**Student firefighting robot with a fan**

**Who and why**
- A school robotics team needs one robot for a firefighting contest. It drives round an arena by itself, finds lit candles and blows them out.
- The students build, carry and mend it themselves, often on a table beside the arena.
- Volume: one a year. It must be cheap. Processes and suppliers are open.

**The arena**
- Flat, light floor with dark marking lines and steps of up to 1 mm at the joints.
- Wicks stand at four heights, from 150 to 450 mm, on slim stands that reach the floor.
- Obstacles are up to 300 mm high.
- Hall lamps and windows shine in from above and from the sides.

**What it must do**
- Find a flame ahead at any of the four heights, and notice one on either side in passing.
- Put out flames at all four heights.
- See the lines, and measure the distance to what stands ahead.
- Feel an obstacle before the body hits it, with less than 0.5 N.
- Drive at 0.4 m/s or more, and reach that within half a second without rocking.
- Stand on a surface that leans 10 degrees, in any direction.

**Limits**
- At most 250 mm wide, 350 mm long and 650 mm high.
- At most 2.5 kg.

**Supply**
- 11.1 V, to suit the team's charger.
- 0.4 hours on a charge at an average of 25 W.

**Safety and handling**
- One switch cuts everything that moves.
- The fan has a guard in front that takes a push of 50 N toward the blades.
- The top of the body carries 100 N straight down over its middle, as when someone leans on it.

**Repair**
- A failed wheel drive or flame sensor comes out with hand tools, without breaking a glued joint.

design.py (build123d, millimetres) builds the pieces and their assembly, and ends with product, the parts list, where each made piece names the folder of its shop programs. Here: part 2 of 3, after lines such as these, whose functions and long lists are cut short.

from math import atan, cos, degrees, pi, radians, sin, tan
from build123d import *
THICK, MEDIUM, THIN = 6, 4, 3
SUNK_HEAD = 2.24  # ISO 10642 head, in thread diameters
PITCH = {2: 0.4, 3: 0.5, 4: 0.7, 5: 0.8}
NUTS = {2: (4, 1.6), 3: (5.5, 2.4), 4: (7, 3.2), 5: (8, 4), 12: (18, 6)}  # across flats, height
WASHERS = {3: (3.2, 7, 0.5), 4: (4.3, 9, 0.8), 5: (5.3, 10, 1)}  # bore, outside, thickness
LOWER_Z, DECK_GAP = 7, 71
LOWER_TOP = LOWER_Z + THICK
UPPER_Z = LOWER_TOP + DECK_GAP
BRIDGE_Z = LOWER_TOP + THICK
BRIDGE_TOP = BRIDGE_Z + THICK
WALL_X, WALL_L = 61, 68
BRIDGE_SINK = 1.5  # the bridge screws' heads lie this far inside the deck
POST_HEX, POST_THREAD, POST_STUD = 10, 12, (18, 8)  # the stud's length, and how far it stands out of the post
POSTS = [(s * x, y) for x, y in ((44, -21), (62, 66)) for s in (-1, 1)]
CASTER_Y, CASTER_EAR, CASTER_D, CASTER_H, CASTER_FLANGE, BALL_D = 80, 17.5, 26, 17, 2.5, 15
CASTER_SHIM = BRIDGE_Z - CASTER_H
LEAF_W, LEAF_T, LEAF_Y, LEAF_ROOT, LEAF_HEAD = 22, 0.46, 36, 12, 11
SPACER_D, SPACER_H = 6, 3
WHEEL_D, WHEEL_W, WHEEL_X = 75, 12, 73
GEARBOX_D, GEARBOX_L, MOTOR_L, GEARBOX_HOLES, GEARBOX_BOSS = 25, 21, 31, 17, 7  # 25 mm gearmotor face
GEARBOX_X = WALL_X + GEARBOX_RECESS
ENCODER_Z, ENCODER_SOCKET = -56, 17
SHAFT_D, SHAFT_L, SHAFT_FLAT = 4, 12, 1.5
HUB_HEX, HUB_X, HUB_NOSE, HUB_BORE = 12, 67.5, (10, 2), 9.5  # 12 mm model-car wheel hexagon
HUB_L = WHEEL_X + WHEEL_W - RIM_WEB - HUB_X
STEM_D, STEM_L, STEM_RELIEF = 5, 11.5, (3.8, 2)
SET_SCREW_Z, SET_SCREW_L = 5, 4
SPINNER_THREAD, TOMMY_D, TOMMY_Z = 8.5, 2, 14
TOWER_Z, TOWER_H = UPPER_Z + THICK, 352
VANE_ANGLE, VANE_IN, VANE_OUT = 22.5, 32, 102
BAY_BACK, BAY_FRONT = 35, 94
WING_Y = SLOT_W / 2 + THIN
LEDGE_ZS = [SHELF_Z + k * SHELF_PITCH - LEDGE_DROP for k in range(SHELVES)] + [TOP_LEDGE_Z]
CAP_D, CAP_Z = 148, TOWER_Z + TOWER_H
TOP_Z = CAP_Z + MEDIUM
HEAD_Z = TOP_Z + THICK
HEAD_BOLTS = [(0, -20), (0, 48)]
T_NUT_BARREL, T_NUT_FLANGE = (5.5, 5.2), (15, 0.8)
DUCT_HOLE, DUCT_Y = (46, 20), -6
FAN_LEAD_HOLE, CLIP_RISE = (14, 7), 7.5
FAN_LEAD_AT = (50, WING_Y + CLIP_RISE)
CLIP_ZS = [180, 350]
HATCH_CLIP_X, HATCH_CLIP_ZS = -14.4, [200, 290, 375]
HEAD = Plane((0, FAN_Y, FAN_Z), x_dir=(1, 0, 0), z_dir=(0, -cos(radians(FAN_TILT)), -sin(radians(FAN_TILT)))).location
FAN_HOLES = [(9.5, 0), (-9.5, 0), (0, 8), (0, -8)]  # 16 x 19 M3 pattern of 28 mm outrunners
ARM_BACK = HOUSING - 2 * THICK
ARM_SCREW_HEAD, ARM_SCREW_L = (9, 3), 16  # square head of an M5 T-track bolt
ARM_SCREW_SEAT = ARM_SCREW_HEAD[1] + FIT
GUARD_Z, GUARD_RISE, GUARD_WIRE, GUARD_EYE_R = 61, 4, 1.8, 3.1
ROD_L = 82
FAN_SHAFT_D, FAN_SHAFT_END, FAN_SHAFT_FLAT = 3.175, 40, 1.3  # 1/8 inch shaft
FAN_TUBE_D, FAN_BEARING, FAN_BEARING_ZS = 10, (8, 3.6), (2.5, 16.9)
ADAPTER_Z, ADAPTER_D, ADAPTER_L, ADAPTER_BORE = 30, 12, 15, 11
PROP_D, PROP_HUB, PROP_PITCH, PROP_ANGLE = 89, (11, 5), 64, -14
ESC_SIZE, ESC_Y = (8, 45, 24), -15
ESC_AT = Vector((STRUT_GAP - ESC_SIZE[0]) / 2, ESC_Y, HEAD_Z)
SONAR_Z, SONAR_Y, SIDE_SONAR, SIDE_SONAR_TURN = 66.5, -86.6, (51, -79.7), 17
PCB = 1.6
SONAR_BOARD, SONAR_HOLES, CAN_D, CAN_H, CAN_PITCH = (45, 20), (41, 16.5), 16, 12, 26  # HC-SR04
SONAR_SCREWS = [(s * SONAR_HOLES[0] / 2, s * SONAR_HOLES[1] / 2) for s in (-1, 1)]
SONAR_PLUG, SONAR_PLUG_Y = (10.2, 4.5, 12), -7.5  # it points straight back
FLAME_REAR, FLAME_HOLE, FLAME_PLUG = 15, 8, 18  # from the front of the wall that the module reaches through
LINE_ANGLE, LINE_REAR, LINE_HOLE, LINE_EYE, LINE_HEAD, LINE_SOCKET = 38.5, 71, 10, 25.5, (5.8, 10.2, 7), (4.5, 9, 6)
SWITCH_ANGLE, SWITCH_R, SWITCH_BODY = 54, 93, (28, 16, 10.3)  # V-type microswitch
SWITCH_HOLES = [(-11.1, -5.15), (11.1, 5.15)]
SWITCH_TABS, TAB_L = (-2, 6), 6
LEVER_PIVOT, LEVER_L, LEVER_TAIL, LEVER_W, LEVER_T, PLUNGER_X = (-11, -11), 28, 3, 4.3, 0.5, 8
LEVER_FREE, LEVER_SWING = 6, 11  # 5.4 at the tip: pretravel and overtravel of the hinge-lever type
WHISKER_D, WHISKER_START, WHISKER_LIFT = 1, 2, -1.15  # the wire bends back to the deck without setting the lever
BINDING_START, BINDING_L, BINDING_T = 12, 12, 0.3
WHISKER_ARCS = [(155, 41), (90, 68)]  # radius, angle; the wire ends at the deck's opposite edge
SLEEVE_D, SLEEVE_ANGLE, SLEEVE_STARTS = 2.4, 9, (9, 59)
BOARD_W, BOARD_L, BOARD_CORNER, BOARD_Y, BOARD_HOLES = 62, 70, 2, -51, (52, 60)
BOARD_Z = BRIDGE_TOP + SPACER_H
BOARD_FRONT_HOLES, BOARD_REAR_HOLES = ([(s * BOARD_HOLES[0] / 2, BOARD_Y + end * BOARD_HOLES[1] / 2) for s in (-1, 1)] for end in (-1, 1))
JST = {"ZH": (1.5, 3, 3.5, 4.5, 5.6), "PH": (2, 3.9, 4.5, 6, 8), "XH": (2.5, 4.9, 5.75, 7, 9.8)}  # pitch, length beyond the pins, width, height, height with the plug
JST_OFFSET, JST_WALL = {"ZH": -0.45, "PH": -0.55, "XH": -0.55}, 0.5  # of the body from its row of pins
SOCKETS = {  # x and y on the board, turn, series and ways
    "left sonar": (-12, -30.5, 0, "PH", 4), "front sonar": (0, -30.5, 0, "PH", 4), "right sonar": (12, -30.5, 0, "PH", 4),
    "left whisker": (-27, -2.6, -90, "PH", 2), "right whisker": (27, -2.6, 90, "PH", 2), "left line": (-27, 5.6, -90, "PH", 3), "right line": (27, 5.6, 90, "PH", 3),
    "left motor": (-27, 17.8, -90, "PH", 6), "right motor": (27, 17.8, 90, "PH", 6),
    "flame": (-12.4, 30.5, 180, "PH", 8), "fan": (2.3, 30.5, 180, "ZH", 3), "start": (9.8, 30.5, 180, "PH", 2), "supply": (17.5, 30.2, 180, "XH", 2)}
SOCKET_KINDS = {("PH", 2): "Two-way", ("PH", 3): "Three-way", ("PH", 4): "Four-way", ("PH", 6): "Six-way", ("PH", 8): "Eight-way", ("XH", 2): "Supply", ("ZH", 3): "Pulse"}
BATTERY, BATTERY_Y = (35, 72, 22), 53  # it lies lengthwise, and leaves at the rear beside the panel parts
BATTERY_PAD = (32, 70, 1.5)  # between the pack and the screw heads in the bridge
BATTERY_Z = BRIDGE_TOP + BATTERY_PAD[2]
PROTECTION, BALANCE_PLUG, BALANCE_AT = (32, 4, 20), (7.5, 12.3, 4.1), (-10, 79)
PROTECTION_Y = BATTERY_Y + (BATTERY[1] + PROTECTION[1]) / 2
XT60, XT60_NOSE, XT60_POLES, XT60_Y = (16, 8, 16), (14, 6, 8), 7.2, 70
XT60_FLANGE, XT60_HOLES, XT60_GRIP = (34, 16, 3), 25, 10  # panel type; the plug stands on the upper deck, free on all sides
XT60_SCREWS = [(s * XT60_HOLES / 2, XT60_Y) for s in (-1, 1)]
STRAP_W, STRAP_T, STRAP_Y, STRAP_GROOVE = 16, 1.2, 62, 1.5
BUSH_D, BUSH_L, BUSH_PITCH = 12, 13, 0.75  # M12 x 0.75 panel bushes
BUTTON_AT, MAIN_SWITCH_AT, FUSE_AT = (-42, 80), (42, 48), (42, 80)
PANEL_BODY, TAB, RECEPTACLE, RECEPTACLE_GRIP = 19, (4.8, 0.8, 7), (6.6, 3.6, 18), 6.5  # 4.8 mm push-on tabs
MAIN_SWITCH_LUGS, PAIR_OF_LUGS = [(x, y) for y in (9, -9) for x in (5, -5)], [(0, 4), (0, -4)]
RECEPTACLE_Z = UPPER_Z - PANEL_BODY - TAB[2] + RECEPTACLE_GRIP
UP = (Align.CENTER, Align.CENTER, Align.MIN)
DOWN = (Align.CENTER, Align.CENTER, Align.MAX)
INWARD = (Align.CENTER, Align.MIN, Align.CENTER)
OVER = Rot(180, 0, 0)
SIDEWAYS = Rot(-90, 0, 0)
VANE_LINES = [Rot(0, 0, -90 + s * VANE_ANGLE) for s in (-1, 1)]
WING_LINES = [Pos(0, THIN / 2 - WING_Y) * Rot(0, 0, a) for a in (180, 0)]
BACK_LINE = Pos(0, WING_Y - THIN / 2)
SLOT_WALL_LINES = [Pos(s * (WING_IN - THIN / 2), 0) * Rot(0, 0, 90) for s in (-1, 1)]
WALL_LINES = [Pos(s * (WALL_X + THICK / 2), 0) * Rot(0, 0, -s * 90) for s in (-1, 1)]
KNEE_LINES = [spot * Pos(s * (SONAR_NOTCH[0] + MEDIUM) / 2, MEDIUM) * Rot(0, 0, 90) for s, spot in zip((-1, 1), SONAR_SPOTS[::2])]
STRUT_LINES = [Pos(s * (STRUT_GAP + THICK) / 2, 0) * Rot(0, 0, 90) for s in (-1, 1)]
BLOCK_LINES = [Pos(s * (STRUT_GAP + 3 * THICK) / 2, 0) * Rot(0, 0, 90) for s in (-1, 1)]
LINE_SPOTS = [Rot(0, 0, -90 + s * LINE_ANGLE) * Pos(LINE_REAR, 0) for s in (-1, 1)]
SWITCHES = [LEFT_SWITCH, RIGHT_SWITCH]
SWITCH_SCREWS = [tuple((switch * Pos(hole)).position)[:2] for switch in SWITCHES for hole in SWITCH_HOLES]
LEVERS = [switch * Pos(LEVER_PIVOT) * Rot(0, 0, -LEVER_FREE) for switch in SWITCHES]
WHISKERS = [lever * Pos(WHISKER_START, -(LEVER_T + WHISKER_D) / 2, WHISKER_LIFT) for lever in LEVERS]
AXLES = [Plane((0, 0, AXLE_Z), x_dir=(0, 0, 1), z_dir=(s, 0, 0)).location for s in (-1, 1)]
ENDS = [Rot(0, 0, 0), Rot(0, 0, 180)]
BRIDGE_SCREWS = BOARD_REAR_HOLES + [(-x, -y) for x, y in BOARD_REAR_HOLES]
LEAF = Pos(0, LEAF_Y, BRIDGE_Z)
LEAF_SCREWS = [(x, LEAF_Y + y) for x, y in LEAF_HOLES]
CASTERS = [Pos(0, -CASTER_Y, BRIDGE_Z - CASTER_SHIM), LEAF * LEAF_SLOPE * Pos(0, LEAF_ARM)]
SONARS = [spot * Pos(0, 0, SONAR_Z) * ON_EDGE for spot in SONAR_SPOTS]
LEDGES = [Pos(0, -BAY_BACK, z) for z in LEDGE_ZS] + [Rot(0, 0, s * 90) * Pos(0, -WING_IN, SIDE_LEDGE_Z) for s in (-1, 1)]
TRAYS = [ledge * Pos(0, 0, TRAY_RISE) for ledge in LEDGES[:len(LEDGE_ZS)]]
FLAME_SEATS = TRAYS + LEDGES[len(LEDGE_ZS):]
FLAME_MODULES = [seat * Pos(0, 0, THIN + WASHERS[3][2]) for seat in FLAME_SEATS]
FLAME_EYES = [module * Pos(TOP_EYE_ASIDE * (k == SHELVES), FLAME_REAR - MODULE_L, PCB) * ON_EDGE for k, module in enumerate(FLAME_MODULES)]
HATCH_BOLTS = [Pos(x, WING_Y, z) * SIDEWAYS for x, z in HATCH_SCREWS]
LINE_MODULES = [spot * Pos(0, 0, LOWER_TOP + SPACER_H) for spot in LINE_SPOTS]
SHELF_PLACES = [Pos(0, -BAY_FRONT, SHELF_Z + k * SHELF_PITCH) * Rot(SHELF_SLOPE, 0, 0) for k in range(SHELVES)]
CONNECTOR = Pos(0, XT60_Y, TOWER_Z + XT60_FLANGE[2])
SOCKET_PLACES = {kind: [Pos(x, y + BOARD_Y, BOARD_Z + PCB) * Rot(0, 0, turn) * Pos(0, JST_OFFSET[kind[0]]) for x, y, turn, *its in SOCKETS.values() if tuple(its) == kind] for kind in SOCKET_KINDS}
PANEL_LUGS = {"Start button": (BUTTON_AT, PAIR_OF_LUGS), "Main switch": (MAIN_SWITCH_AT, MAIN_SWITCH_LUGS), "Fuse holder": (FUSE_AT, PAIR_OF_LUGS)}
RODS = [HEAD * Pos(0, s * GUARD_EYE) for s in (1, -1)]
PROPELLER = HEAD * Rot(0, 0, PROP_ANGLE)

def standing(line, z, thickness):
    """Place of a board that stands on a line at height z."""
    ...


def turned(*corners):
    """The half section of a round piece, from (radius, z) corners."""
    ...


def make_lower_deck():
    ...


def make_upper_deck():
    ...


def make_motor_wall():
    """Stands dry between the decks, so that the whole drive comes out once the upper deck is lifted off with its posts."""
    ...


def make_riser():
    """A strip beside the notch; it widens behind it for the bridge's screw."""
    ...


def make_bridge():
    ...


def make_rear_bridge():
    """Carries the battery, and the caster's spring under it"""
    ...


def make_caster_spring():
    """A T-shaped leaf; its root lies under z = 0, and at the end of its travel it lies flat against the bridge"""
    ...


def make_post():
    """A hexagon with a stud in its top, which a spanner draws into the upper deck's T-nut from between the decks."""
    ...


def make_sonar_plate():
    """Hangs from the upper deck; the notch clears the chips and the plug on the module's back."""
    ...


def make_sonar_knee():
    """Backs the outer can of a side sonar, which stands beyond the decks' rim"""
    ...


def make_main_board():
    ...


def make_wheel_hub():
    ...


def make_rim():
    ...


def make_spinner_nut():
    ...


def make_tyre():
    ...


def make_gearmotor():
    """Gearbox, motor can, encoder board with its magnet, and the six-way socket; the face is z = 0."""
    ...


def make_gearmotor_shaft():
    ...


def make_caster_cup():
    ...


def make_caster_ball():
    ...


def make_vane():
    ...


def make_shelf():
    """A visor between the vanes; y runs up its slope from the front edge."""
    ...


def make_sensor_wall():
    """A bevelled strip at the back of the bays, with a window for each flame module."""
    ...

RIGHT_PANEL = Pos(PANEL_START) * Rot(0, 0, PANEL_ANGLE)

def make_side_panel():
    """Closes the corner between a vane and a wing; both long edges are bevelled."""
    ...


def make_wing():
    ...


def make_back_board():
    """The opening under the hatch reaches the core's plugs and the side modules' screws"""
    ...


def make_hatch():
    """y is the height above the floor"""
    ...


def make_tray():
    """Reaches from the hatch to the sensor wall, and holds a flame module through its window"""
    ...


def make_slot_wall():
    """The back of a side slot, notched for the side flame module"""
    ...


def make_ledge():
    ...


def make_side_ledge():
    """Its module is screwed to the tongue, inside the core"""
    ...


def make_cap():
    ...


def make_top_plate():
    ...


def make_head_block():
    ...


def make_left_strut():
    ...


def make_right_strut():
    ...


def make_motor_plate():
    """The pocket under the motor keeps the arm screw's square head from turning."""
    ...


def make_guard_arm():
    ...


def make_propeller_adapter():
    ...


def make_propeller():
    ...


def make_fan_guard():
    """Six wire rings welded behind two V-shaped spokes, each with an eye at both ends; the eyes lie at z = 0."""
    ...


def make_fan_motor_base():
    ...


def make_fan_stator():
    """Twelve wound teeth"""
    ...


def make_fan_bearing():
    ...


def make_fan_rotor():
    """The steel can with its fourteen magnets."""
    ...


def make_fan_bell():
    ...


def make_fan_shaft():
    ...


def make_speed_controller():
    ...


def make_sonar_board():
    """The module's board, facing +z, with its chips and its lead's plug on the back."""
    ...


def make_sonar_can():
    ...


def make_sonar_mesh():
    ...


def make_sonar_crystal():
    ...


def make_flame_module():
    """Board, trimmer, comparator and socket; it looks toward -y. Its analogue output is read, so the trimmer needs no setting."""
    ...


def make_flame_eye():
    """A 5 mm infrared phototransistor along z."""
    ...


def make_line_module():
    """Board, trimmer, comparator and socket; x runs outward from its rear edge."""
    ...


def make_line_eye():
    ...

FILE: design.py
def make_microswitch():
    length, width, height = SWITCH_BODY
    lever = Pos(LEVER_PIVOT)
    with BuildPart() as switch:
        with BuildSketch():
            RectangleRounded(length, width, 2)
            with Locations(SWITCH_HOLES):
                Circle(1.55, mode=Mode.SUBTRACT)
        extrude(amount=height / 2, both=True)
        with Locations([lever * Pos(0, 1, s * (LEVER_W / 2 + 1.1)) for s in (-1, 1)]):
            Box(3.6, 5, 2)  # ears
        with Locations(lever):
            Cylinder(0.6, LEVER_W + 1)
        with Locations(lever * Rot(0, 0, LEVER_SWING - LEVER_FREE) * Pos(PLUNGER_X, LEVER_T / 2)):
            Box(2.5, 3, LEVER_W, align=INWARD)  # plunger, pressed home
        with Locations(lever * Rot(0, 0, -LEVER_FREE) * Pos(0.5 - LEVER_TAIL, LEVER_T / 2)):
            Box(1, 4, LEVER_W, align=INWARD)  # rest of the lever's tail
        with Locations([(x, width / 2) for x in SWITCH_TABS]):
            Box(0.6, TAB_L, 4.8, align=INWARD)
    return switch.part


def make_microswitch_lever():
    with BuildPart() as lever:
        with BuildSketch():
            with Locations((-LEVER_TAIL, 0)):
                Rectangle(LEVER_L + LEVER_TAIL, LEVER_T, align=(Align.MIN, Align.CENTER))
            Circle(0.63 + LEVER_T)
            Circle(0.63, mode=Mode.SUBTRACT)
        extrude(amount=LEVER_W / 2, both=True)
    return lever.part


def whisker_path():
    with BuildLine() as path:
        run = Line((0, 0), (LEVER_L - WHISKER_START, 0))
        for radius, angle in WHISKER_ARCS:
            run = JernArc(run @ 1, run % 1, radius, angle)
    return path.wire()


def on_whisker_tip(angle):
    """The place so many degrees along the whisker's last arc, with x along the wire."""
    (first_r, first_angle), (last_r, _) = WHISKER_ARCS
    return Pos(LEVER_L - WHISKER_START, first_r) * Rot(0, 0, first_angle) * Pos(0, last_r - first_r) * Rot(0, 0, angle) * Pos(0, -last_r)


def make_whisker():
    with BuildPart() as whisker:
        with BuildSketch(Plane.YZ):
            Circle(WHISKER_D / 2)
        sweep(path=whisker_path())
    return whisker.part


def make_lever_binding():
    """Pale tape round the lever and the wire, which keeps their seam from peeling."""
    deep = LEVER_T + WHISKER_D
    with BuildPart() as binding:
        with BuildSketch(Plane.YZ.offset(BINDING_START)):
            with Locations((-WHISKER_D / 2, 0)):
                RectangleRounded(deep + 2 * BINDING_T, LEVER_W + 2 * BINDING_T, BINDING_T)
                Rectangle(deep, LEVER_W, mode=Mode.SUBTRACT)
        extrude(amount=BINDING_L)
    return binding.part


def make_whisker_sleeve():
    with BuildPart() as sleeve:
        with BuildSketch(Plane.YZ):
            Circle(SLEEVE_D / 2)
            Circle(WHISKER_D / 2, mode=Mode.SUBTRACT)
        revolve(axis=Axis((0, WHISKER_ARCS[-1][0], 0), (0, 0, 1)), revolution_arc=SLEEVE_ANGLE)
    return sleeve.part


# ---------------------------------------------------------------- supply and controls

def make_battery():
    with BuildPart() as battery:
        Box(*BATTERY, align=UP)
        fillet(battery.edges().filter_by(Axis.Y), 2)
    return battery.part


def make_battery_pad():
    with BuildPart() as pad:
        Box(*BATTERY_PAD, align=UP)
    return pad.part


def make_battery_protection():
    """The pack's own board on the cells' end, in its sleeve: it cuts off at 3 V a cell, on a short, and at 60 C by the thermistor beside it."""
    width, depth, height = PROTECTION
    with BuildPart() as board:
        Box(*PROTECTION)
        fillet(board.edges().filter_by(Axis.Y), 2)
        with Locations((width / 4, -depth / 2, height / 2)):
            Box(3, 2, 0.8, align=(Align.CENTER, Align.MIN, Align.MIN))  # thermistor
    return board.part


def make_balance_plug():
    """JST XH, four ways, for the charger."""
    with BuildPart() as plug:
        Box(*BALANCE_PLUG, align=UP)
    return plug.part


def make_battery_socket():
    """XT60 with a flange; its mouth is at z = 0."""
    with BuildPart() as socket:
        with BuildSketch():
            RectangleRounded(*XT60_FLANGE[:2], 3)
            with GridLocations(XT60_HOLES, 0, 2, 1):
                Circle(1.6, mode=Mode.SUBTRACT)
        extrude(amount=-XT60_FLANGE[2])
        Box(*XT60, align=DOWN)
        Box(*XT60_NOSE, align=DOWN, mode=Mode.SUBTRACT)
    return socket.part


def make_battery_plug():
    """XT60, on the battery's leads."""
    with BuildPart() as plug:
        Box(XT60_NOSE[0] + 0.04, *XT60_NOSE[1:], align=DOWN)
        Box(*XT60[:2], XT60_GRIP, align=UP)
    return plug.part


def make_battery_strap():
    """A loop round the battery and through the bridge's slots; z = 0 is the floor of the bridge's groove."""
    wide, high = BATTERY[0], BATTERY_Z + BATTERY[2] - BRIDGE_Z - STRAP_GROOVE
    with BuildPart() as strap:
        with BuildSketch(Plane.XZ):
            with Locations((0, high / 2)):
                RectangleRounded(wide + 2 * STRAP_T, high + 2 * STRAP_T, 1 + STRAP_T)
                RectangleRounded(wide, high, 1, mode=Mode.SUBTRACT)
        extrude(amount=STRAP_W / 2, both=True)
    return strap.part


def panel_part(lugs):
    """The threaded bush above z = 0 and the push-on tabs under the body."""
    Cylinder(BUSH_D / 2, BUSH_L, align=UP)
    with Locations([(*at, -PANEL_BODY) for at in lugs]):
        Box(*TAB, align=DOWN)


def make_main_switch():
    with BuildPart() as switch:
        Box(19, 28, PANEL_BODY, align=DOWN)
        panel_part(MAIN_SWITCH_LUGS)
        with Locations(Pos(0, 0, BUSH_L - 2) * Rot(10, 0, 0)):
            Cone(1.8, 2.6, 17, align=UP)
    return switch.part


def make_fuse_holder():
    with BuildPart() as holder:
        Cylinder(7.5, PANEL_BODY, align=DOWN)
        panel_part(PAIR_OF_LUGS)
        with Locations((0, 0, BUSH_L)):
            Cylinder(5.3, 9, align=UP)  # cap
    return holder.part


def make_start_button():
    with BuildPart() as button:
        Cylinder(7.5, PANEL_BODY, align=DOWN)
        panel_part(PAIR_OF_LUGS)
        with Locations((0, 0, BUSH_L)):
            Cylinder(4.5, 4, align=UP)
    return button.part


def make_receptacle():
    """Fully insulated; its mouth is at z = 0."""
    with BuildPart() as receptacle:
        Box(*RECEPTACLE, align=DOWN)
        Box(TAB[0], TAB[1] - 0.04, RECEPTACLE_GRIP, align=DOWN, mode=Mode.SUBTRACT)
    return receptacle.part


def make_board_socket(series, ways):
    """A top-entry JST socket with the slot for its plug's key; the pins are left off"""
    pitch, ends, width, height, _ = JST[series]
    length = pitch * (ways - 1) + ends
    with BuildPart() as socket:
        Box(length, width, height, align=UP)
        with Locations((0, 0, 2 * JST_WALL)):
            Box(length - 2 * JST_WALL, width - 2 * JST_WALL, height, align=UP, mode=Mode.SUBTRACT)
        with Locations((0, width / 2, height)):
            Box(1.6, width, height / 2, align=DOWN, mode=Mode.SUBTRACT)
    return socket.part


def make_board_plug(series, ways):
    pitch, ends, width, height, mated = JST[series]
    length = pitch * (ways - 1) + ends
    with BuildPart() as plug:
        with Locations((0, 0, height)):
            Box(length, width, mated - height, align=UP)
            Box(length - 2 * JST_WALL + 0.04, width - 2 * JST_WALL, height - 2 * JST_WALL, align=DOWN)
        with Locations((0, width / 4, height)):
            Box(1.3, width / 2, height / 2 - 0.3, align=DOWN)  # key
    return plug.part


def make_cable_clip():
    """Stuck on at y = 0; the leads run along z."""
    with BuildPart() as clip:
        with BuildSketch():
            Rectangle(18, 1.5, align=(Align.CENTER, Align.MIN))
            RectangleRounded(15, CLIP_RISE + 3.2, 1.5, align=(Align.CENTER, Align.MIN))
            with Locations((0, CLIP_RISE)):
                RectangleRounded(12, 3.4, 1, mode=Mode.SUBTRACT)
        extrude(amount=5, both=True)
    return clip.part


# ---------------------------------------------------------------- standard parts

def shank(d, length):
    return [(0, -length), (d / 2 - 0.1 * d, -length), (d / 2, 0.1 * d - length)]


def key_socket(d, top, depth):
    with BuildSketch(Plane.XY.offset(top)) as socket:
        RegularPolygon({2: 1.5, 3: 2, 4: 2.5, 5: 3}[d] / 2, 6, major_radius=False)
    return extrude(socket.sketch, -depth, mode=Mode.SUBTRACT)


def make_sunk_screw(d, length):
    """ISO 10642"""
    head = SUNK_HEAD * d / 2
    with BuildPart() as screw:
        revolve(turned(*shank(d, length), (d / 2, d / 2 - head), (head, 0), (0, 0)))
        key_socket(d, 0, 0.44 * d)
    return screw.part


def make_button_screw(d, length):
    """ISO 7380"""
    with BuildPart() as screw:
        revolve(turned(*shank(d, length), (d / 2, 0), (0.95 * d, 0), (0.95 * d, 0.08 * d), (0.4 * d, 0.55 * d, -0.07 * d), (0, 0.55 * d)))
        key_socket(d, 0.55 * d, 0.35 * d)
    return screw.part


def make_pan_screw(d, length):
    """ISO 7045"""
    with BuildPart() as screw:
        revolve(turned(*shank(d, length), (d / 2, 0), (d, 0), (d, 0.35 * d), (0.6 * d, 0.8 * d, -0.06 * d), (0, 0.8 * d)))
        with Locations((0, 0, 0.8 * d)), PolarLocations(0, 2, 0, 180):
            Box(d, 0.2 * d, 0.4 * d, align=DOWN, mode=Mode.SUBTRACT)
    return screw.part


def make_arm_screw():
    """M5 T-track bolt"""
    side, height = ARM_SCREW_HEAD
    with BuildPart() as screw:
        revolve(turned(*shank(5, ARM_SCREW_L), (2.5, 0), (0, 0)))
        Box(side, side, height, align=UP)
    return screw.part


def make_set_screw(d, length):
    """ISO 4026"""
    with BuildPart() as screw:
        revolve(turned(*shank(d, length), (d / 2, 0), (0, 0)))
        key_socket(2, 0, 1.5)
    return screw.part


def make_rod(d, length):
    with BuildPart() as rod:
        revolve(turned(*shank(d, length), (d / 2, 0), (0, 0)))
    return rod.part


def hexagon(d, height):
    flats = NUTS[d][0]
    edge = 0.06 * flats
    with BuildPart() as nut:
        with BuildSketch():
            RegularPolygon(flats / 2, 6, major_radius=False)
        extrude(amount=height)
        revolve(turned((0, 0), (0.49 * flats, 0), (0.6 * flats, edge), (0.6 * flats, height - edge), (0.49 * flats, height), (0, height)), mode=Mode.INTERSECT)
    return nut.part


def make_nut(d):
    """ISO 4032, and ISO 4035 for the panel bushes"""
    with BuildPart() as nut:
        add(hexagon(d, NUTS[d][1]))
        Hole(d / 2)
    return nut.part


def make_lock_nut():
    """ISO 7040, M5"""
    with BuildPart() as nut:
        add(hexagon(5, 4.7))
        revolve(turned((0, 4.7), (3.75, 4.7), (3.75, 5.6), (3.2, 6.2), (0, 6.2)))
        Hole(2.5)
    return nut.part


def make_dome_nut(d):
    """DIN 1587"""
    r = 0.47 * NUTS[d][0]
    with BuildPart() as nut:
        add(hexagon(d, NUTS[d][1]))
        revolve(turned((0, NUTS[d][1]), (r, NUTS[d][1]), (r, 2 * d - r), (0, 2 * d, -r * (1 - cos(pi / 4)))))
        Cylinder(d / 2, 1.2 * d, align=UP, mode=Mode.SUBTRACT)
    return nut.part


def make_wing_nut():
    """DIN 315, M5"""
    with BuildPart() as nut:
        Cone(5, 4, 6.5, align=UP)
        for side in (Rot(0, 0, 0), Rot(0, 0, 180)):
            extrude(side * turned((3, 2.4), (4.5, 2.4), (12.5, 9), (6.3, 12.8, -2), (3, 6.3)), 1, both=True)
        Hole(2.5)
    return nut.part


def make_t_nut():
    """DIN 1624, M4; its four prongs, which are driven into the wood, are left off"""
    with BuildPart() as nut:
        Cylinder(T_NUT_FLANGE[0] / 2, T_NUT_FLANGE[1], align=DOWN)
        Cylinder(T_NUT_BARREL[0] / 2, T_NUT_BARREL[1], align=UP)
        Hole(2)
    return nut.part


def make_ring(bore, outside, height):
    """Washers and spacers"""
    with BuildPart() as ring:
        Cylinder(outside / 2, height, align=UP)
        Hole(bore / 2)
    return ring.part


# ---------------------------------------------------------------- cables

def at(place, x=0, y=0, z=0):
    return (place * Pos(x, y, z)).position


def cable(d, finish, *corners):
    """A cable along straight runs between corners, each rounded to over three diameters."""
    corners = [Vector(corner) for corner in corners]
    ways = [(b - a).normalized() for a, b in zip(corners, corners[1:])]
    through = [(corners[0], ways[0])]
    for corner, before, after in zip(corners[1:], ways, ways[1:]):
        reach = 3.3 * d * tan(radians(before.get_angle(after)) / 2)
        through += [(corner - before * reach, before), (corner + after * reach, after)]
    through.append((corners[-1], ways[-1]))
    return {"d": d, "finish": finish + " plastic", "through": [["frame", list(point), list(way)] for point, way in through]}


def into(socket, z, x=0, y=0):
    """The last two corners of a lead that comes down from height z into its plug on the main board."""
    sx, sy, _, series, _ = SOCKETS[socket]
    return Vector(sx + x, sy + y + BOARD_Y, z), Vector(sx + x, sy + y + BOARD_Y, BOARD_Z + PCB + JST[series][4])


def lug(part, place, z, x=0):
    """The first two corners of a lead that hangs from a receptacle down to height z."""
    spot = Vector(part) + place + (x, 0)
    return spot + (0, 0, RECEPTACLE_Z - RECEPTACLE[2]), spot + (0, 0, z)


def flame_cables():
    """Side by side down the hatch, through the duct, and in a loop over the gearmotors."""
    cables = []
    for module, pin in zip(FLAME_MODULES, (1, -1, -3, -5, -7, 3)):
        start, bend = (at(module, 0, FLAME_PLUG + run, PCB + 2.2) for run in (0, 7))
        x, y = SOCKETS["flame"][0] + pin, WING_Y - CLIP_RISE
        down = [(x, y, bend.Z), (x, y, 135)] if abs(start.X) < 1 else [(bend.X, bend.Y, 148)]
        cables.append(cable(1.8, "grey", start, bend, *down, (x, DUCT_Y, 110), (x, DUCT_Y, 80.5), (x, 62, 80.5), (x, 62, 67.5), *into("flame", 67.5, pin)))
    return cables


def sensor_cables():
    plug = lambda sonar, run: at(sonar, 0, SONAR_PLUG_Y, -SONAR_PLUG[2] - run)
    low, high = SONAR_Z + SONAR_PLUG_Y, 72
    loop = lambda x: [(x, -45, low), (x, 18, low), (x, 18, high)]
    cables = [cable(1.8, "red", plug(SONARS[1], 0), plug(SONARS[1], 12), *loop(-4), (-4, -66, high), (-4, -66, 47), *into("front sonar", 47))]
    for s, side, sonar, line, switch, axle in zip((-1, 1), ("left", "right"), SONARS[::2], LINE_MODULES, SWITCHES, AXLES):
        cables.append(cable(1.8, "red", plug(sonar, 0), plug(sonar, 10), *loop(s * 35), (s * 35, -50, high), (s * 26, -77, high), (s * 26, -79, 48), *into(side + " sonar", 45)))
        cables.append(cable(1.8, "yellow", at(line, 2.5, 0, PCB + LINE_SOCKET[2]), at(line, 2.5, 0, 28), *into(side + " line", 44)))
        for x, pin, colour in zip(SWITCH_TABS, (1, -1), ("yellow", "white")):
            tab = SWITCH_BODY[1] / 2 + TAB_L
            cables.append(cable(1.2, colour, at(switch, x, tab), at(switch, x, tab + 4), at(switch, x, tab + 6) + (0, 0, 30), *into(side + " whisker", 48, 0, pin)))
        socket, (over, end) = at(axle, ENCODER_SOCKET, 0, GEARBOX_X + ENCODER_Z), into(side + " motor", 64)
        cables.append(cable(2.8, "black", socket, (socket.X, 0, over.Z), (over.X, 0, over.Z), over, end))
    return cables


def battery_cables():
    top = BATTERY_Z + (BATTERY[2] + PROTECTION[2]) / 2
    tap = Vector(-PROTECTION[0] / 2, PROTECTION_Y, BATTERY_Z + BATTERY[2] / 2)
    balance = Vector(*BALANCE_AT, BATTERY_Z + BATTERY[2]) + (-BALANCE_PLUG[0] / 2, 0, BALANCE_PLUG[2] / 2)
    cables = [cable(1.6, "white", tap, tap - (10, 0, 0), balance - (12, 0, 0), balance)]
    for s, colour in ((1, "red"), (-1, "black")):
        plug = at(CONNECTOR, s * XT60_POLES / 2, 0, XT60_GRIP)
        cables.append(cable(2.4, colour, (plug.X, PROTECTION_Y, top), (plug.X, PROTECTION_Y, plug.Z + 12), plug + (0, 0, 12), plug))
    for s, colour, z, y, part, tab in ((1, "red", 68, 85, FUSE_AT, PAIR_OF_LUGS[0]), (-1, "black", 63, 70, MAIN_SWITCH_AT, MAIN_SWITCH_LUGS[1])):
        pole = at(CONNECTOR, s * XT60_POLES / 2, 0, -XT60[2])
        cables.append(cable(2.4, colour, pole, (pole.X, pole.Y, z), (25, y, z), (25, y, 38), *lug(part, tab, 38)[::-1]))
    return cables + [cable(2.4, "red", *lug(FUSE_AT, PAIR_OF_LUGS[1], 38), *lug(MAIN_SWITCH_AT, MAIN_SWITCH_LUGS[0], 38)[::-1])]


def power_cables():
    cables = []
    esc_rear, esc_front = (ESC_AT + (0, s * ESC_SIZE[1] / 2, ESC_SIZE[2] / 2) for s in (1, -1))

    def up_the_back(aside, low):
        (x, y), end = FAN_LEAD_AT, esc_rear + (0, 0, 1 + aside)
        return [(x + aside, y, low), (x + aside, y, end.Z), (end.X, y, end.Z), end]

    for s, colour, out in zip((1, -1), ("red", "black"), MAIN_SWITCH_LUGS[2:]):
        cables.append(cable(2.4, colour, *lug(MAIN_SWITCH_AT, out, 38, 1.2), *up_the_back(s * 4, 38)))
        pin, lane = s * JST["XH"][0] / 2, SOCKETS["supply"][0] + s * JST["XH"][0] / 2
        cables.append(cable(1.6, colour, *lug(MAIN_SWITCH_AT, out, 37 - 4 * s, -1.4), (lane + 7, 25 - 2 * s, 37 - 4 * s), (lane + 7, 25 - 2 * s, 76), (lane, 8, 76),
                            (lane, -58, 76), (lane, -58, 60), *into("supply", 60, pin)))
    lane = SOCKETS["fan"][0]
    cables.append(cable(2, "white", *into("fan", 52)[::-1], (lane, -42, 52), (lane, -42, 80.5), (54, -42, 80.5), (54, -42, 58), (54, 0, 58), *up_the_back(0, 58)))
    for tab, pin in zip(PAIR_OF_LUGS, (1, -1)):
        x, y, lane = BUTTON_AT[0] + 6 + pin, 40 + pin, SOCKETS["start"][0] + pin
        cables.append(cable(1.2, "green", *lug(BUTTON_AT, tab, 41), (x, y, 41), (x, y, 56), (lane, y, 56), (lane, y, 74), *into("start", 74, pin)))
    for k, colour in enumerate(("black", "yellow", "red")):
        x, end = -4.4 - 2.2 * k, esc_front + (0, 0, 4 - 4 * k)
        cables.append(cable(1.8, colour, at(HEAD, x, -14, 3.5), at(HEAD, x, -18, 3.5), at(HEAD, x - 4.4, -27, 0), at(HEAD, x - 4.4, -34, -14),
                            at(HEAD, x - 4.4, -66, -14), (-3 - 2 * k, end.Y - 11, end.Z), end - (0, 11, 0), end))
    return cables


def whisker_cords():
    """Red cords from the screws under the front bridge keep the whiskers from being dragged forward."""
    cords = []
    for side, whisker, (x, y) in zip(("left", "right"), WHISKERS, BOARD_FRONT_HOLES[::-1]):
        screw, knot = Vector(x, y - 2.6, BRIDGE_Z - 1.1), at(whisker * on_whisker_tip(SLEEVE_STARTS[0]))
        way = list((knot - screw).normalized())
        cords.append({"d": 1.2, "finish": "red plastic", "through": [["frame", list(screw), way], [side + " whisker", list(knot), way]]})
    return cords


if __name__ == "__main__":
    riser, tower_z, on_deck = make_riser(), Pos(0, 0, TOWER_Z), Pos(0, 0, LOWER_Z)
    m2_nut, m3_nut, m4_nut, m4_dome = make_nut(2), make_nut(3), make_nut(4), make_dome_nut(4)
    m3_washer, m4_washer, spacer = make_ring(*WASHERS[3]), make_ring(*WASHERS[4]), make_ring(3.2, SPACER_D, SPACER_H)
    m5_washer, set_screw = make_ring(*WASHERS[5]), make_set_screw(3, SET_SCREW_L)
    spread = lambda piece, places: [place * piece for place in places]
    level = lambda spots, z: [Pos(*spot, z) for spot in spots]
    under = lambda places: [place * OVER for place in places]
    along = lambda places, *point: [place * Pos(*point) for place in places]
    ears = [caster * Pos(s * CASTER_EAR, 0) for caster in CASTERS for s in (-1, 1)]
    cans = [sonar * Pos(s * CAN_PITCH / 2, 0, PCB) for sonar in SONARS for s in (-1, 1)]
    sonar_holes = [sonar * Pos(hole) for sonar in SONARS for hole in SONAR_SCREWS]
    panel_spots = [spot for spot, _ in PANEL_LUGS.values()]
    sockets, plugs = (lambda *kind, make=make: spread(make(*kind), SOCKET_PLACES[kind]) for make in (make_board_socket, make_board_plug))
    battery_top = BATTERY_Z + BATTERY[2]
    rod_front, rod_back = along(RODS, 0, 0, ARM_BACK + THICK), under(along(RODS, 0, 0, ARM_BACK))
    head_bolt_tops = level(HEAD_BOLTS, HEAD_Z)
    wing_washer = HEAD * Pos(0, 0, ARM_BACK) * OVER
    w4, w5 = WASHERS[4][2], WASHERS[5][2]

    assembly = Compound(children=[
        on_deck * make_lower_deck(),  # Lower deck-1
        Pos(0, 0, UPPER_Z) * make_upper_deck(),  # Upper deck-1
        *spread(make_motor_wall(), [standing(line, LOWER_TOP, THICK) for line in WALL_LINES]),  # Motor wall
        *spread(riser, [end * side for end in ENDS for side in (Pos(0, 0, BRIDGE_Z) * Rot(0, 180, 0), Pos(0, 0, LOWER_TOP))]),  # Riser
        Pos(0, 0, BRIDGE_Z) * make_bridge(),  # Bridge-1
        Pos(0, 0, BRIDGE_Z) * make_rear_bridge(),  # Rear bridge-1
        *spread(make_post(), level(POSTS, LOWER_TOP)),  # Post
        *spread(make_sunk_screw(4, 16), under(level(POSTS, LOWER_Z))),  # Lower post screw
        *spread(make_rod(4, POST_STUD[0]), level(POSTS, UPPER_Z + POST_STUD[1])),  # Post stud
        *spread(make_sunk_screw(3, 25), under(level(BRIDGE_SCREWS[:2], LOWER_Z + BRIDGE_SINK))),  # Front bridge screw
        *spread(make_sunk_screw(3, 20), under(level(BRIDGE_SCREWS[2:], LOWER_Z + BRIDGE_SINK))),  # Rear bridge screw
        *spread(m3_nut, level(BRIDGE_SCREWS[:2], BOARD_Z + PCB) + level(BRIDGE_SCREWS[2:], BRIDGE_TOP)),  # Bridge nut
        *spread(make_caster_cup(), CASTERS),  # Caster cup
        *spread(make_caster_ball(), along(CASTERS, 0, 0, BALL_D / 2 - CASTER_H)),  # Caster ball
        *spread(make_ring(3.2, SPACER_D, CASTER_SHIM), ears[:2]),  # Caster shim
        *spread(make_sunk_screw(3, 14), [Pos(ear.position.X, ear.position.Y, BRIDGE_TOP) for ear in ears[:2]]),  # Caster screw
        *spread(make_button_screw(3, 8), along(ears[2:], 0, 0, LEAF_T)),  # Rear caster screw
        LEAF * make_caster_spring(),  # Caster spring-1
        *spread(make_sunk_screw(3, 10), level(LEAF_SCREWS, BRIDGE_TOP)),  # Leaf screw
        *spread(m3_nut, under(level(LEAF_SCREWS, BRIDGE_Z - LEAF_T))),  # Leaf nut
        *spread(m3_nut, under(along(ears, 0, 0, -CASTER_FLANGE))),  # Caster nut
        *spread(make_gearmotor(), along(AXLES, 0, 0, GEARBOX_X)),  # Gearmotor
        *spread(make_gearmotor_shaft(), along(AXLES, 0, 0, GEARBOX_X)),  # Gearmotor shaft
        *spread(make_button_screw(3, 8), [axle * Pos(0, s * GEARBOX_HOLES / 2, WALL_X + THICK) for axle in AXLES for s in (-1, 1)]),  # Gearmotor screw
        *spread(make_wheel_hub(), along(AXLES, 0, 0, HUB_X)),  # Wheel hub
        *spread(set_screw, [axle * Pos(0, SHAFT_FLAT + SET_SCREW_L, HUB_X + SET_SCREW_Z) * SIDEWAYS for axle in AXLES]),  # Hub set screw
        *spread(make_rim(), along(AXLES, 0, 0, WHEEL_X)),  # Rim
        *spread(make_tyre(), along(AXLES, 0, 0, WHEEL_X)),  # Tyre
        *spread(m5_washer, along(AXLES, 0, 0, WHEEL_X + WHEEL_W)),  # Wheel washer
        *spread(make_spinner_nut(), along(AXLES, 0, 0, WHEEL_X + WHEEL_W + w5)),  # Spinner nut
        Pos(0, BOARD_Y, BOARD_Z) * make_main_board(),  # Main board-1
        *sockets("PH", 2),  # Two-way socket
        *plugs("PH", 2),  # Two-way plug
        *sockets("PH", 3),  # Three-way socket
        *plugs("PH", 3),  # Three-way plug
        *sockets("PH", 4),  # Four-way socket
        *plugs("PH", 4),  # Four-way plug
        *sockets("PH", 6),  # Six-way socket
        *plugs("PH", 6),  # Six-way plug
        *sockets("PH", 8),  # Eight-way socket
        *plugs("PH", 8),  # Eight-way plug
        *sockets("XH", 2),  # Supply socket
        *plugs("XH", 2),  # Supply plug
        *sockets("ZH", 3),  # Pulse socket
        *plugs("ZH", 3),  # Pulse plug
        *spread(spacer, level(BOARD_FRONT_HOLES + BOARD_REAR_HOLES, BRIDGE_TOP) + along(LINE_SPOTS, LINE_HOLE, 0, LOWER_TOP)),  # Spacer
        *spread(make_button_screw(3, 14), under(level(BOARD_FRONT_HOLES, BRIDGE_Z))),  # Board screw
        *spread(m3_nut, level(BOARD_FRONT_HOLES, BOARD_Z + PCB)),  # Board nut
        *spread(make_line_module(), LINE_MODULES),  # Line sensor
        *spread(make_line_eye(), along(LINE_MODULES, LINE_EYE, 0)),  # Line sensor eye
        *spread(make_sunk_screw(3, 14), under(along(LINE_SPOTS, LINE_HOLE, 0, LOWER_Z))),  # Line sensor screw
        *spread(m3_nut, along(LINE_MODULES, LINE_HOLE, 0, PCB)),  # Line sensor nut
        *spread(make_microswitch(), SWITCHES),  # Microswitch
        *spread(make_microswitch_lever(), LEVERS),  # Microswitch lever
        *spread(make_whisker(), WHISKERS),  # Whisker
        *spread(make_lever_binding(), LEVERS),  # Lever binding
        *spread(make_whisker_sleeve(), [whisker * on_whisker_tip(start) for whisker in WHISKERS for start in SLEEVE_STARTS]),  # Whisker sleeve

        *spread(make_sunk_screw(3, 20), under(level(SWITCH_SCREWS, LOWER_Z))),  # Microswitch screw
        *spread(m3_nut, level(SWITCH_SCREWS, LOWER_TOP + SWITCH_BODY[2])),  # Microswitch nut
        Pos(0, BATTERY_Y, BRIDGE_TOP) * make_battery_pad(),  # Battery pad-1
        Pos(0, BATTERY_Y, BATTERY_Z) * make_battery(),  # Battery-1
        Pos(0, PROTECTION_Y, (BATTERY_Z + battery_top) / 2) * make_battery_protection(),  # Battery protection-1
        Pos(*BALANCE_AT, battery_top) * make_balance_plug(),  # Balance plug-1
        CONNECTOR * make_battery_socket(),  # Battery socket-1
        *spread(make_button_screw(3, 14), level(XT60_SCREWS, CONNECTOR.position.Z)),  # Flange screw
        *spread(m3_washer, under(level(XT60_SCREWS, UPPER_Z))),  # Flange washer
        *spread(m3_nut, under(level(XT60_SCREWS, UPPER_Z - WASHERS[3][2]))),  # Flange nut
        CONNECTOR * make_battery_plug(),  # Battery plug-1
        Pos(0, STRAP_Y, BRIDGE_Z + STRAP_GROOVE) * make_battery_strap(),  # Battery strap-1
        Pos(*BUTTON_AT, UPPER_Z) * make_start_button(),  # Start button-1
        Pos(*MAIN_SWITCH_AT, UPPER_Z) * make_main_switch(),  # Main switch-1
        Pos(*FUSE_AT, UPPER_Z) * make_fuse_holder(),  # Fuse holder-1
        *spread(make_nut(BUSH_D), level(panel_spots, TOWER_Z)),  # Panel nut
        *spread(make_receptacle(), [Pos(*spot, RECEPTACLE_Z) * Pos(tab) for spot, tabs in PANEL_LUGS.values() for tab in tabs]),  # Receptacle
        *spread(make_sonar_plate(), along(SONARS, 0, 0, -MEDIUM)),  # Sonar plate
        *spread(make_sonar_knee(), [standing(line, UPPER_Z, MEDIUM) for line in KNEE_LINES]),  # Sonar knee
        *spread(make_sonar_board(), SONARS),  # Sonar board
        *spread(make_sonar_can(), cans),  # Sonar can
        *spread(make_sonar_mesh(), along(cans, 0, 0, CAN_H - 1)),  # Sonar mesh
        *spread(make_sonar_crystal(), along(SONARS, 0, 7.5, PCB)),  # Sonar crystal
        *spread(make_pan_screw(2, 8), along(sonar_holes, 0, 0, PCB)),  # Sonar screw
        *spread(m2_nut, under(along(sonar_holes, 0, 0, -MEDIUM))),  # Sonar nut
        *spread(make_vane(), [standing(line, TOWER_Z, THIN) for line in VANE_LINES]),  # Vane
        *spread(make_shelf(), SHELF_PLACES),  # Shelf
        Pos(0, -BAY_BACK, TOWER_Z) * make_sensor_wall(),  # Sensor wall-1
        *spread(make_wing(), [standing(line, TOWER_Z, THIN) for line in WING_LINES]),  # Wing
        standing(BACK_LINE, TOWER_Z, THIN) * make_back_board(),  # Back board-1
        standing(Pos(0, WING_Y + THIN / 2), 0, THIN) * make_hatch(),  # Hatch-1
        *spread(make_tray(), TRAYS),  # Tray
        *spread(make_button_screw(4, 12), along(HATCH_BOLTS, 0, 0, THIN + w4)),  # Hatch screw
        *spread(m4_washer, along(HATCH_BOLTS, 0, 0, THIN)),  # Hatch washer
        *spread(make_slot_wall(), [standing(line, TOWER_Z, THIN) for line in SLOT_WALL_LINES]),  # Slot wall
        *spread(make_side_panel(), [Pos(0, 0, CAP_Z) * Rot(0, 180, 0) * RIGHT_PANEL, tower_z * RIGHT_PANEL]),  # Side panel
        *spread(make_ledge(), LEDGES[:len(LEDGE_ZS)]),  # Ledge
        *spread(make_side_ledge(), LEDGES[len(LEDGE_ZS):]),  # Side ledge
        *spread(make_flame_module(), FLAME_MODULES),  # Flame sensor
        *spread(make_flame_eye(), FLAME_EYES),  # Flame sensor eye
        *spread(m3_washer, along(FLAME_SEATS, 0, FLAME_HOLE, THIN)),  # Flame sensor washer
        *spread(make_button_screw(3, 8), along(FLAME_MODULES, 0, FLAME_HOLE, PCB)),  # Flame sensor screw
        *spread(m3_nut, under(along(FLAME_SEATS, 0, FLAME_HOLE))),  # Flame sensor nut
        *spread(make_cable_clip(), [Pos(FAN_LEAD_AT[0], WING_Y, z) for z in CLIP_ZS] + [Pos(HATCH_CLIP_X, WING_Y, z) * ENDS[1] for z in HATCH_CLIP_ZS]),  # Cable clip
        Pos(0, 0, CAP_Z) * make_cap(),  # Cap-1
        Pos(0, 0, TOP_Z) * make_top_plate(),  # Top plate-1
        *spread(make_t_nut(), level(HEAD_BOLTS, CAP_Z) + under(level(POSTS, TOWER_Z)) + along(HATCH_BOLTS, 0, 0, -THIN)),  # T-nut
        *spread(make_button_screw(4, 12), along(head_bolt_tops, 0, 0, w4)),  # Head bolt
        *spread(make_head_block(), [standing(line, HEAD_Z, THICK) for line in BLOCK_LINES]),  # Head block
        standing(STRUT_LINES[0], HEAD_Z, THICK) * make_left_strut(),  # Left strut-1
        standing(STRUT_LINES[1], HEAD_Z, THICK) * make_right_strut(),  # Right strut-1
        HEAD * Pos(0, 0, -THICK) * make_motor_plate(),  # Motor plate-1
        Pos(ESC_AT) * make_speed_controller(),  # Speed controller-1
        HEAD * make_fan_motor_base(),  # Fan motor base-1
        HEAD * make_fan_stator(),  # Fan motor stator-1
        *spread(make_fan_bearing(), [HEAD * Pos(0, 0, z) for z in FAN_BEARING_ZS]),  # Fan motor bearing
        PROPELLER * make_fan_rotor(),  # Fan motor rotor-1
        PROPELLER * make_fan_bell(),  # Fan motor bell-1
        PROPELLER * make_fan_shaft(),  # Fan motor shaft-1
        *spread(make_sunk_screw(3, 10), under([HEAD * Pos(*hole, -THICK) for hole in FAN_HOLES])),  # Fan motor screw
        PROPELLER * Pos(0, 0, ADAPTER_Z) * make_propeller_adapter(),  # Propeller adapter-1
        PROPELLER * Pos(0, FAN_SHAFT_FLAT + SET_SCREW_L, ADAPTER_Z + SET_SCREW_Z) * SIDEWAYS * set_screw,  # Adapter set screw-1
        PROPELLER * Pos(0, 0, ADAPTER_Z + ADAPTER_L) * make_propeller(),  # Propeller-1
        PROPELLER * Pos(0, 0, ADAPTER_Z + ADAPTER_L + PROP_HUB[1]) * make_lock_nut(),  # Propeller nut-1
        HEAD * Pos(0, 0, ARM_BACK) * make_guard_arm(),  # Guard arm-1
        HEAD * Pos(0, 0, -ARM_SCREW_SEAT) * make_arm_screw(),  # Arm screw-1
        wing_washer * m5_washer,  # Arm washer-1
        wing_washer * Pos(0, 0, w5) * Rot(0, 0, 78) * make_wing_nut(),  # Wing nut-1
        *spread(make_rod(4, ROD_L), along(RODS, 0, 0, GUARD_Z + 5)),  # Guard rod
        *spread(m4_washer, head_bolt_tops + rod_front + rod_back),  # Washer
        *spread(m4_nut, along(rod_front + rod_back, 0, 0, w4) + under(along(RODS, 0, 0, GUARD_Z - GUARD_WIRE / 2))),  # Nut
        HEAD * Pos(0, 0, GUARD_Z) * make_fan_guard(),  # Fan guard-1
        *spread(m4_dome, along(RODS, 0, 0, GUARD_Z + GUARD_WIRE / 2)),  # Guard nut
    ])

    def made(material, finish, *names, **more):
        return {name: {"folder": name.lower().replace(" ", "_"), "material": material, "finish": finish, **more} for name in names}

    def unit(bought, **parts):
        """The parts of one bought unit, each as (material, finish, grams)."""
        return {name.replace("_", " "): {"bought": bought, "material": material, "finish": finish, "grams": grams} for name, (material, finish, grams) in parts.items()}

    def thread(male, d, start, end, pitch=None):
        return {"male": male, "d": d, "pitch": pitch or PITCH[d], "from": list(start), "to": list(end)}

    def stem_and_set_screw(shoulder):
        return [thread(True, STEM_D, (0, 0, shoulder + STEM_RELIEF[1]), (0, 0, shoulder + STEM_L)), thread(False, 3, (0, 6, SET_SCREW_Z), (0, 2, SET_SCREW_Z))]

    standard = {
        "ISO10642 M3x10": ["Fan motor screw", "Leaf screw"], "ISO10642 M3x14": ["Caster screw", "Line sensor screw"], "ISO10642 M3x20": ["Microswitch screw", "Rear bridge screw"],
        "ISO10642 M3x25": ["Front bridge screw"], "ISO10642 M4x16": ["Lower post screw"],
        "ISO7380 M3x8": ["Gearmotor screw", "Flame sensor screw", "Rear caster screw"], "ISO7380 M3x14": ["Board screw", "Flange screw"], "ISO7380 M4x12": ["Head bolt", "Hatch screw"],
        "ISO7045 M2x8": ["Sonar screw"], "ISO4026 M3x4": ["Hub set screw", "Adapter set screw"], "ROD M4x82": ["Guard rod"], "ROD M4x18": ["Post stud"],
        "ISO4032 M2": ["Sonar nut"], "ISO4032 M3": ["Bridge nut", "Caster nut", "Leaf nut", "Board nut", "Line sensor nut", "Microswitch nut", "Flame sensor nut", "Flange nut"],
        "ISO4032 M4": ["Nut"], "ISO4035 M12x0.75": ["Panel nut"], "DIN1587 M4": ["Guard nut"], "ISO7040 M5": ["Propeller nut"], "DIN315 M5": ["Wing nut"],
        "NYLON M3": ["Flame sensor washer"], "ISO7089 M3": ["Flange washer"], "ISO7089 M4": ["Washer", "Hatch washer"], "ISO7089 M5": ["Wheel washer", "Arm washer"]}
    pieces = {
        **made("plywood", "maple", "Lower deck", "Upper deck", "Motor wall", "Riser", "Bridge", "Rear bridge", "Sonar plate", "Sonar knee", "Cap", "Top plate",
               "Head block", "Left strut", "Right strut", "Motor plate"),
        **made("maple", "maple", "Guard arm"),
        **made("plywood", "oak", "Vane", "Shelf", "Sensor wall", "Wing", "Back board", "Slot wall", "Side panel", "Ledge", "Side ledge", "Hatch", "Tray"),
        **made("aluminium 6061-T6", "aluminium", "Post",
               threads=[thread(False, 4, (0, 0, 0), (0, 0, POST_THREAD)), thread(False, 4, (0, 0, DECK_GAP), (0, 0, DECK_GAP - POST_THREAD))]),
        **made("aluminium 6061-T6", "aluminium", "Wheel hub", threads=stem_and_set_screw(HUB_L)),
        **made("aluminium 6061-T6", "aluminium", "Propeller adapter", threads=stem_and_set_screw(ADAPTER_L)),
        **made("aluminium 6061-T6", "aluminium", "Spinner nut", threads=[thread(False, STEM_D, (0, 0, 0), (0, 0, SPINNER_THREAD))]),
        **made("PETG", "white plastic", "Rim"),
        **made("stainless spring steel 301", "stainless steel", "Whisker", "Caster spring", flexible=True),
        **made("FR4", "red plastic", "Main board"),
        **{name: {"bought": size, "finish": "white plastic" if "NYLON" in size else "zinc steel"} for size, names in standard.items() for name in names},
        **unit("JGA25-370 geared DC motor 12 V 4 W, 45:1, 130 rpm, with Hall encoder and suppression capacitors",
               Gearmotor=("steel", "zinc steel", 92), Gearmotor_shaft=("steel", "steel", 2)),
        **unit("D2826 brushless outrunner motor 1000 rpm/V, 11.1 V, 10 A, sensorless", Fan_motor_base=("aluminium", "#8c1238 paint", 9),
               Fan_motor_stator=("copper", "copper", 20), Fan_motor_bearing=("steel", "steel", 1), Fan_motor_rotor=("steel", "chrome", 13),
               Fan_motor_bell=("aluminium", "#b01848 paint", 4), Fan_motor_shaft=("steel", "steel", 2)),
        **unit("ball caster, 15 mm steel ball", Caster_cup=("acetal (POM)", "black plastic", 7), Caster_ball=("steel", "chrome", 14)),
        **unit("HC-SR04 ultrasonic range sensor 5 V 15 mA", Sonar_board=("FR4", "#24408e plastic", 4), Sonar_can=("aluminium", "aluminium", 2),
               Sonar_mesh=("PA6", "black plastic", 0.1), Sonar_crystal=("steel", "chrome", 0.5)),
        **unit("infrared flame sensor module 5 V 15 mA, analogue output", Flame_sensor=("FR4", "#1c3a9a plastic", 3), Flame_sensor_eye=("PC", "black plastic", 0.3)),
        **unit("TCRT5000 reflective line sensor module 5 V 20 mA", Line_sensor=("FR4", "#1c3a9a plastic", 3), Line_sensor_eye=("PC", "black plastic", 0.5)),
        **unit("V-type hinge-lever microswitch with return spring, operating force 0.25 N, gold contacts 0.1 A",
               Microswitch=("PBT-GF30", "black plastic", 7), Microswitch_lever=("stainless steel 304", "stainless steel", 0.6)),
        **unit("model wheel tyre 75 x 12, block tread", Tyre=("rubber NR", "black rubber", 20)),
        **unit("two-blade propeller 3.5 x 2.5 inch, 5 mm bore", Propeller=("PC", "#1f56b4 plastic", 2)),
        **unit("wire finger guard for 92 mm fans", Fan_guard=("steel", "chrome", 22)),
        **unit("brushless speed controller 20 A, 2 to 3 cells, servo pulse input", Speed_controller=("PVC", "#d8a820 plastic", 22)),
        **unit("lithium polymer battery 11.1 V 1.3 Ah with protection board, thermistor and balance lead", Battery=("ABS", "dark grey plastic", 120),
               Battery_protection=("FR4", "dark grey plastic", 6), Balance_plug=("PA6", "white plastic", 0.5)),
        **unit("self-adhesive anti-slip battery pad 32 x 70 x 1.5", Battery_pad=("silicone", "black rubber", 4)),
        **unit("XT60 plug 30 A", Battery_plug=("PA6", "yellow plastic", 3)),
        **unit("XT60 panel socket 30 A with flange", Battery_socket=("PA6", "yellow plastic", 6)),
        **unit("fully insulated push-on receptacle 4.8 x 0.8, 15 A", Receptacle=("PA6", "red plastic", 0.6)),
        **unit("self-adhesive cloth tape 12 wide", Lever_binding=("fabric", "white fabric", 0.1)),
        **unit("T-track bolt M5 x 16, square head 9 x 3", Arm_screw=("steel", "zinc steel", 4)),
        **unit("hook-and-loop strap 16 x 200", Battery_strap=("fabric", "black fabric", 3)),
        **unit("two-pole toggle switch 20 A 12 V, M12 bush", Main_switch=("PA6", "black plastic", 25)),
        **unit("panel fuse holder with 10 A fuse 5 x 20, M12 bush", Fuse_holder=("bakelite", "black plastic", 9)),
        **unit("momentary push button 1 A, M12 bush", Start_button=("PA6", "green plastic", 7)),
        **unit("self-adhesive cable clip", Cable_clip=("PA6", "white plastic", 1)),
        **unit("heat-shrink sleeve 2.4 x 14", Whisker_sleeve=("PVC", "#b0203c plastic", 0.1)),
        **unit("brass spacer 3.2 x 6 x 2", Caster_shim=("brass C360", "brass", 0.3)),
        **unit("brass spacer 3.2 x 6 x 3", Spacer=("brass C360", "brass", 0.5))}
    pieces["T-nut"] = {"bought": "four-prong T-nut DIN 1624 M4 x 6", "material": "steel", "finish": "zinc steel", "grams": 1.6,
                       "threads": [thread(False, 4, (0, 0, -T_NUT_FLANGE[1]), (0, 0, T_NUT_BARREL[1]))]}
    for (series, ways), name in SOCKET_KINDS.items():
        for part in ("socket", "plug"):
            pieces[f"{name} {part}"] = {"bought": f"JST {series} {part}, {ways} ways", "material": "PA6", "finish": "white plastic", "grams": ways / 10}
    pieces["Arm screw"]["threads"] = [thread(True, 5, (0, 0, 0), (0, 0, -ARM_SCREW_L))]
    pieces["Gearmotor"]["threads"] = [thread(False, 3, (0, s * GEARBOX_HOLES / 2, 0), (0, s * GEARBOX_HOLES / 2, -6)) for s in (-1, 1)]
    pieces["Fan motor base"]["threads"] = [thread(False, 3, (*hole, 0), (*hole, 6)) for hole in FAN_HOLES]
    for name in PANEL_LUGS:
        pieces[name]["threads"] = [thread(True, BUSH_D, (0, 0, 0), (0, 0, BUSH_L), BUSH_PITCH)]

    def named(piece, *numbers):
        return [f"{piece}-{n}" for n in numbers]

    def put(copies, way, travel=30):
        return {"put": [copies] if isinstance(copies, str) else copies, "from": list(way), "travel": travel}

    def build(group, steps, way, travel=30):
        """Builds a group aside, and puts it in."""
        return [{"group": group, "steps": steps}, put("@" + group, way, travel)]

    def way(place, x=0, y=0, z=0):
        return at(place, x, y, z) - place.position

    def slip_on(sleeve, whisker, start):
        """A sleeve slides over the whisker's tip and round its last arc."""
        radius, angle = WHISKER_ARCS[-1]
        tip = whisker * on_whisker_tip(angle)
        return {**put(sleeve, way(tip, x=1), 5), "turn": {"at": list(at(tip, y=radius)), "axis": list(way(tip, z=1)), "angle": angle - start + 1}}

    above, below, rear, ahead, behind = (0, 0, 1), (0, 0, -1), (0, 1, 0), way(HEAD, z=1), way(HEAD, z=-1)
    board_sockets, board_plugs = ([f"{name} {part}-{n + 1}" for kind, name in SOCKET_KINDS.items() for n in range(len(SOCKET_PLACES[kind]))] for part in ("socket", "plug"))
    receptacles = named("Receptacle", *range(1, 9))
    order = [{"put": ["Lower deck-1"]}, put(named("Riser", 1, 2, 3, 4), above)]
    order += build("bridge", [
        {"put": ["Bridge-1"]}, put(named("Caster screw", 1, 2), above), put(named("Caster shim", 1, 2), below),
        put(["Caster cup-1", "Caster ball-1"], below), put(named("Caster nut", 1, 2), below)], above)
    order += build("rear bridge", [
        {"put": ["Rear bridge-1"]}, put(named("Leaf screw", 1, 2), above),
        *build("sprung caster", [{"put": ["Caster spring-1"]}, put(named("Rear caster screw", 1, 2), way(CASTERS[1], z=1)),
                                 put(["Caster cup-2", "Caster ball-2"], way(CASTERS[1], z=-1)), put(named("Caster nut", 3, 4), way(CASTERS[1], z=-1))], below),
        put(named("Leaf nut", 1, 2), below), put("Battery pad-1", above)], above)
    order += [*[put(named(screw, 1, 2), below) for screw in ("Front bridge screw", "Rear bridge screw", "Board screw", "Line sensor screw")],
              put(named("Spacer", *range(1, 7)), above), *build("board", [{"put": ["Main board-1"]}, put(board_sockets, above)], above),
              put(named("Board nut", 1, 2), above), put(named("Bridge nut", 1, 2, 3, 4), above)]
    for n, axle, whisker in zip((1, 2), AXLES, WHISKERS):
        pair, out = (2 * n - 1, 2 * n), way(axle, z=1)
        order += [put([f"Line sensor-{n}", f"Line sensor eye-{n}"], above), put(f"Line sensor nut-{n}", above)]
        order += build(f"bumper {n}", [
            {"put": [f"Microswitch-{n}", f"Microswitch lever-{n}"]}, put(f"Whisker-{n}", way(whisker, y=-1), 10), {"put": [f"Lever binding-{n}"], "in_place": "wound"},
            *[slip_on(sleeve, whisker, start) for sleeve, start in zip(named("Whisker sleeve", *pair), SLEEVE_STARTS)]], above)
        order += [put(named("Microswitch screw", *pair), below), put(named("Microswitch nut", *pair), above)]
        order += build(f"drive {n}", [
            {"put": [f"Motor wall-{n}"]}, put([f"Gearmotor-{n}", f"Gearmotor shaft-{n}"], -out), put(named("Gearmotor screw", *pair), out),
            put(f"Wheel hub-{n}", out), put(f"Hub set screw-{n}", way(axle, y=1), 10),
            *build(f"wheel {n}", [{"put": [f"Rim-{n}"]}, put(f"Tyre-{n}", out)], out), put(f"Wheel washer-{n}", out), put(f"Spinner nut-{n}", out)], above, 80)

    # The upper half is built and wired on its own: deck, tower and head.
    upper = [{"put": ["Upper deck-1"]}, put(named("T-nut", 3, 4, 5, 6), above), put("Battery socket-1", above), put(named("Flange screw", 1, 2), above),
             put(named("Flange washer", 1, 2), below), put(named("Flange nut", 1, 2), below)]
    for n in (1, 2, 3, 4):
        upper += build(f"post {n}", [{"put": [f"Post-{n}"]}, put(f"Post stud-{n}", above)], below)
    for n, part in enumerate(PANEL_LUGS, 1):
        upper += [put(part + "-1", below, 40), put(f"Panel nut-{n}", above)]
    upper += [put(receptacles, below, 10)]
    for n, sonar, knee in zip((1, 2, 3), SONARS, ("Sonar knee-1", None, "Sonar knee-2")):
        pair = (2 * n - 1, 2 * n)
        upper += build(f"sonar {n}", [
            {"put": [f"Sonar plate-{n}"]}, put([f"Sonar board-{n}", f"Sonar crystal-{n}", *named("Sonar can", *pair), *named("Sonar mesh", *pair)], way(sonar, z=1)),
            put(named("Sonar screw", *pair), way(sonar, z=1)), put(named("Sonar nut", *pair), way(sonar, z=-1)), *([put(knee, way(sonar, z=-1))] if knee else [])], below)

    def flame_steps(n, seat, side):
        return build(f"flame sensor {n}", [
            {"put": [seat]}, put(f"Flame sensor washer-{n}", above), put([f"Flame sensor-{n}", f"Flame sensor eye-{n}"], above),
            put(f"Flame sensor screw-{n}", above), put(f"Flame sensor nut-{n}", below)], side, 90)

    across = [way(SHELF_PLACES[0], cos(radians(VANE_ANGLE)), s * sin(radians(VANE_ANGLE))) for s in (-1, 1)]
    upper += build("bays", [{"put": ["Vane-1"]}, put("Sensor wall-1", (1, 0, 0)), put(named("Ledge", 1, 2, 3, 4), (0, -1, 0), 90),
                            put(named("Shelf", 1, 2, 3), across[0]), put("Vane-2", across[1])], above)
    upper += [put(named("Slot wall", 1, 2), above), put(named("Wing", 1, 2), above), *flame_steps(5, "Side ledge-1", rear), *flame_steps(6, "Side ledge-2", rear),
              *build("back", [{"put": ["Back board-1"]}, put(named("T-nut", 7, 8, 9, 10), (0, -1, 0)), put(named("Cable clip", 1, 2), rear)], above),
              put("Side panel-1", (-1, -1, 0)), put("Side panel-2", (1, -1, 0))]
    upper += [*build("cap", [{"put": ["Cap-1"]}, put(named("T-nut", 1, 2), below)], above),
              put("Top plate-1", above), put(named("Washer", 1, 2), above), put(named("Head bolt", 1, 2), above)]
    upper += build("hatch", [{"put": ["Hatch-1"]}, *[step for n in (1, 2, 3, 4) for step in flame_steps(n, f"Tray-{n}", (0, -1, 0))],
                             put(named("Cable clip", 3, 4, 5), (0, -1, 0))], rear, 85)
    upper += [put(named("Hatch washer", 1, 2, 3, 4), rear), put(named("Hatch screw", 1, 2, 3, 4), rear)]
    fan_rotor = ["Fan motor rotor-1", "Fan motor bell-1", "Fan motor shaft-1"]
    upper += [put(named("Head block", 1, 2), above), put(["Left strut-1", "Right strut-1"], above), put("Speed controller-1", above)]
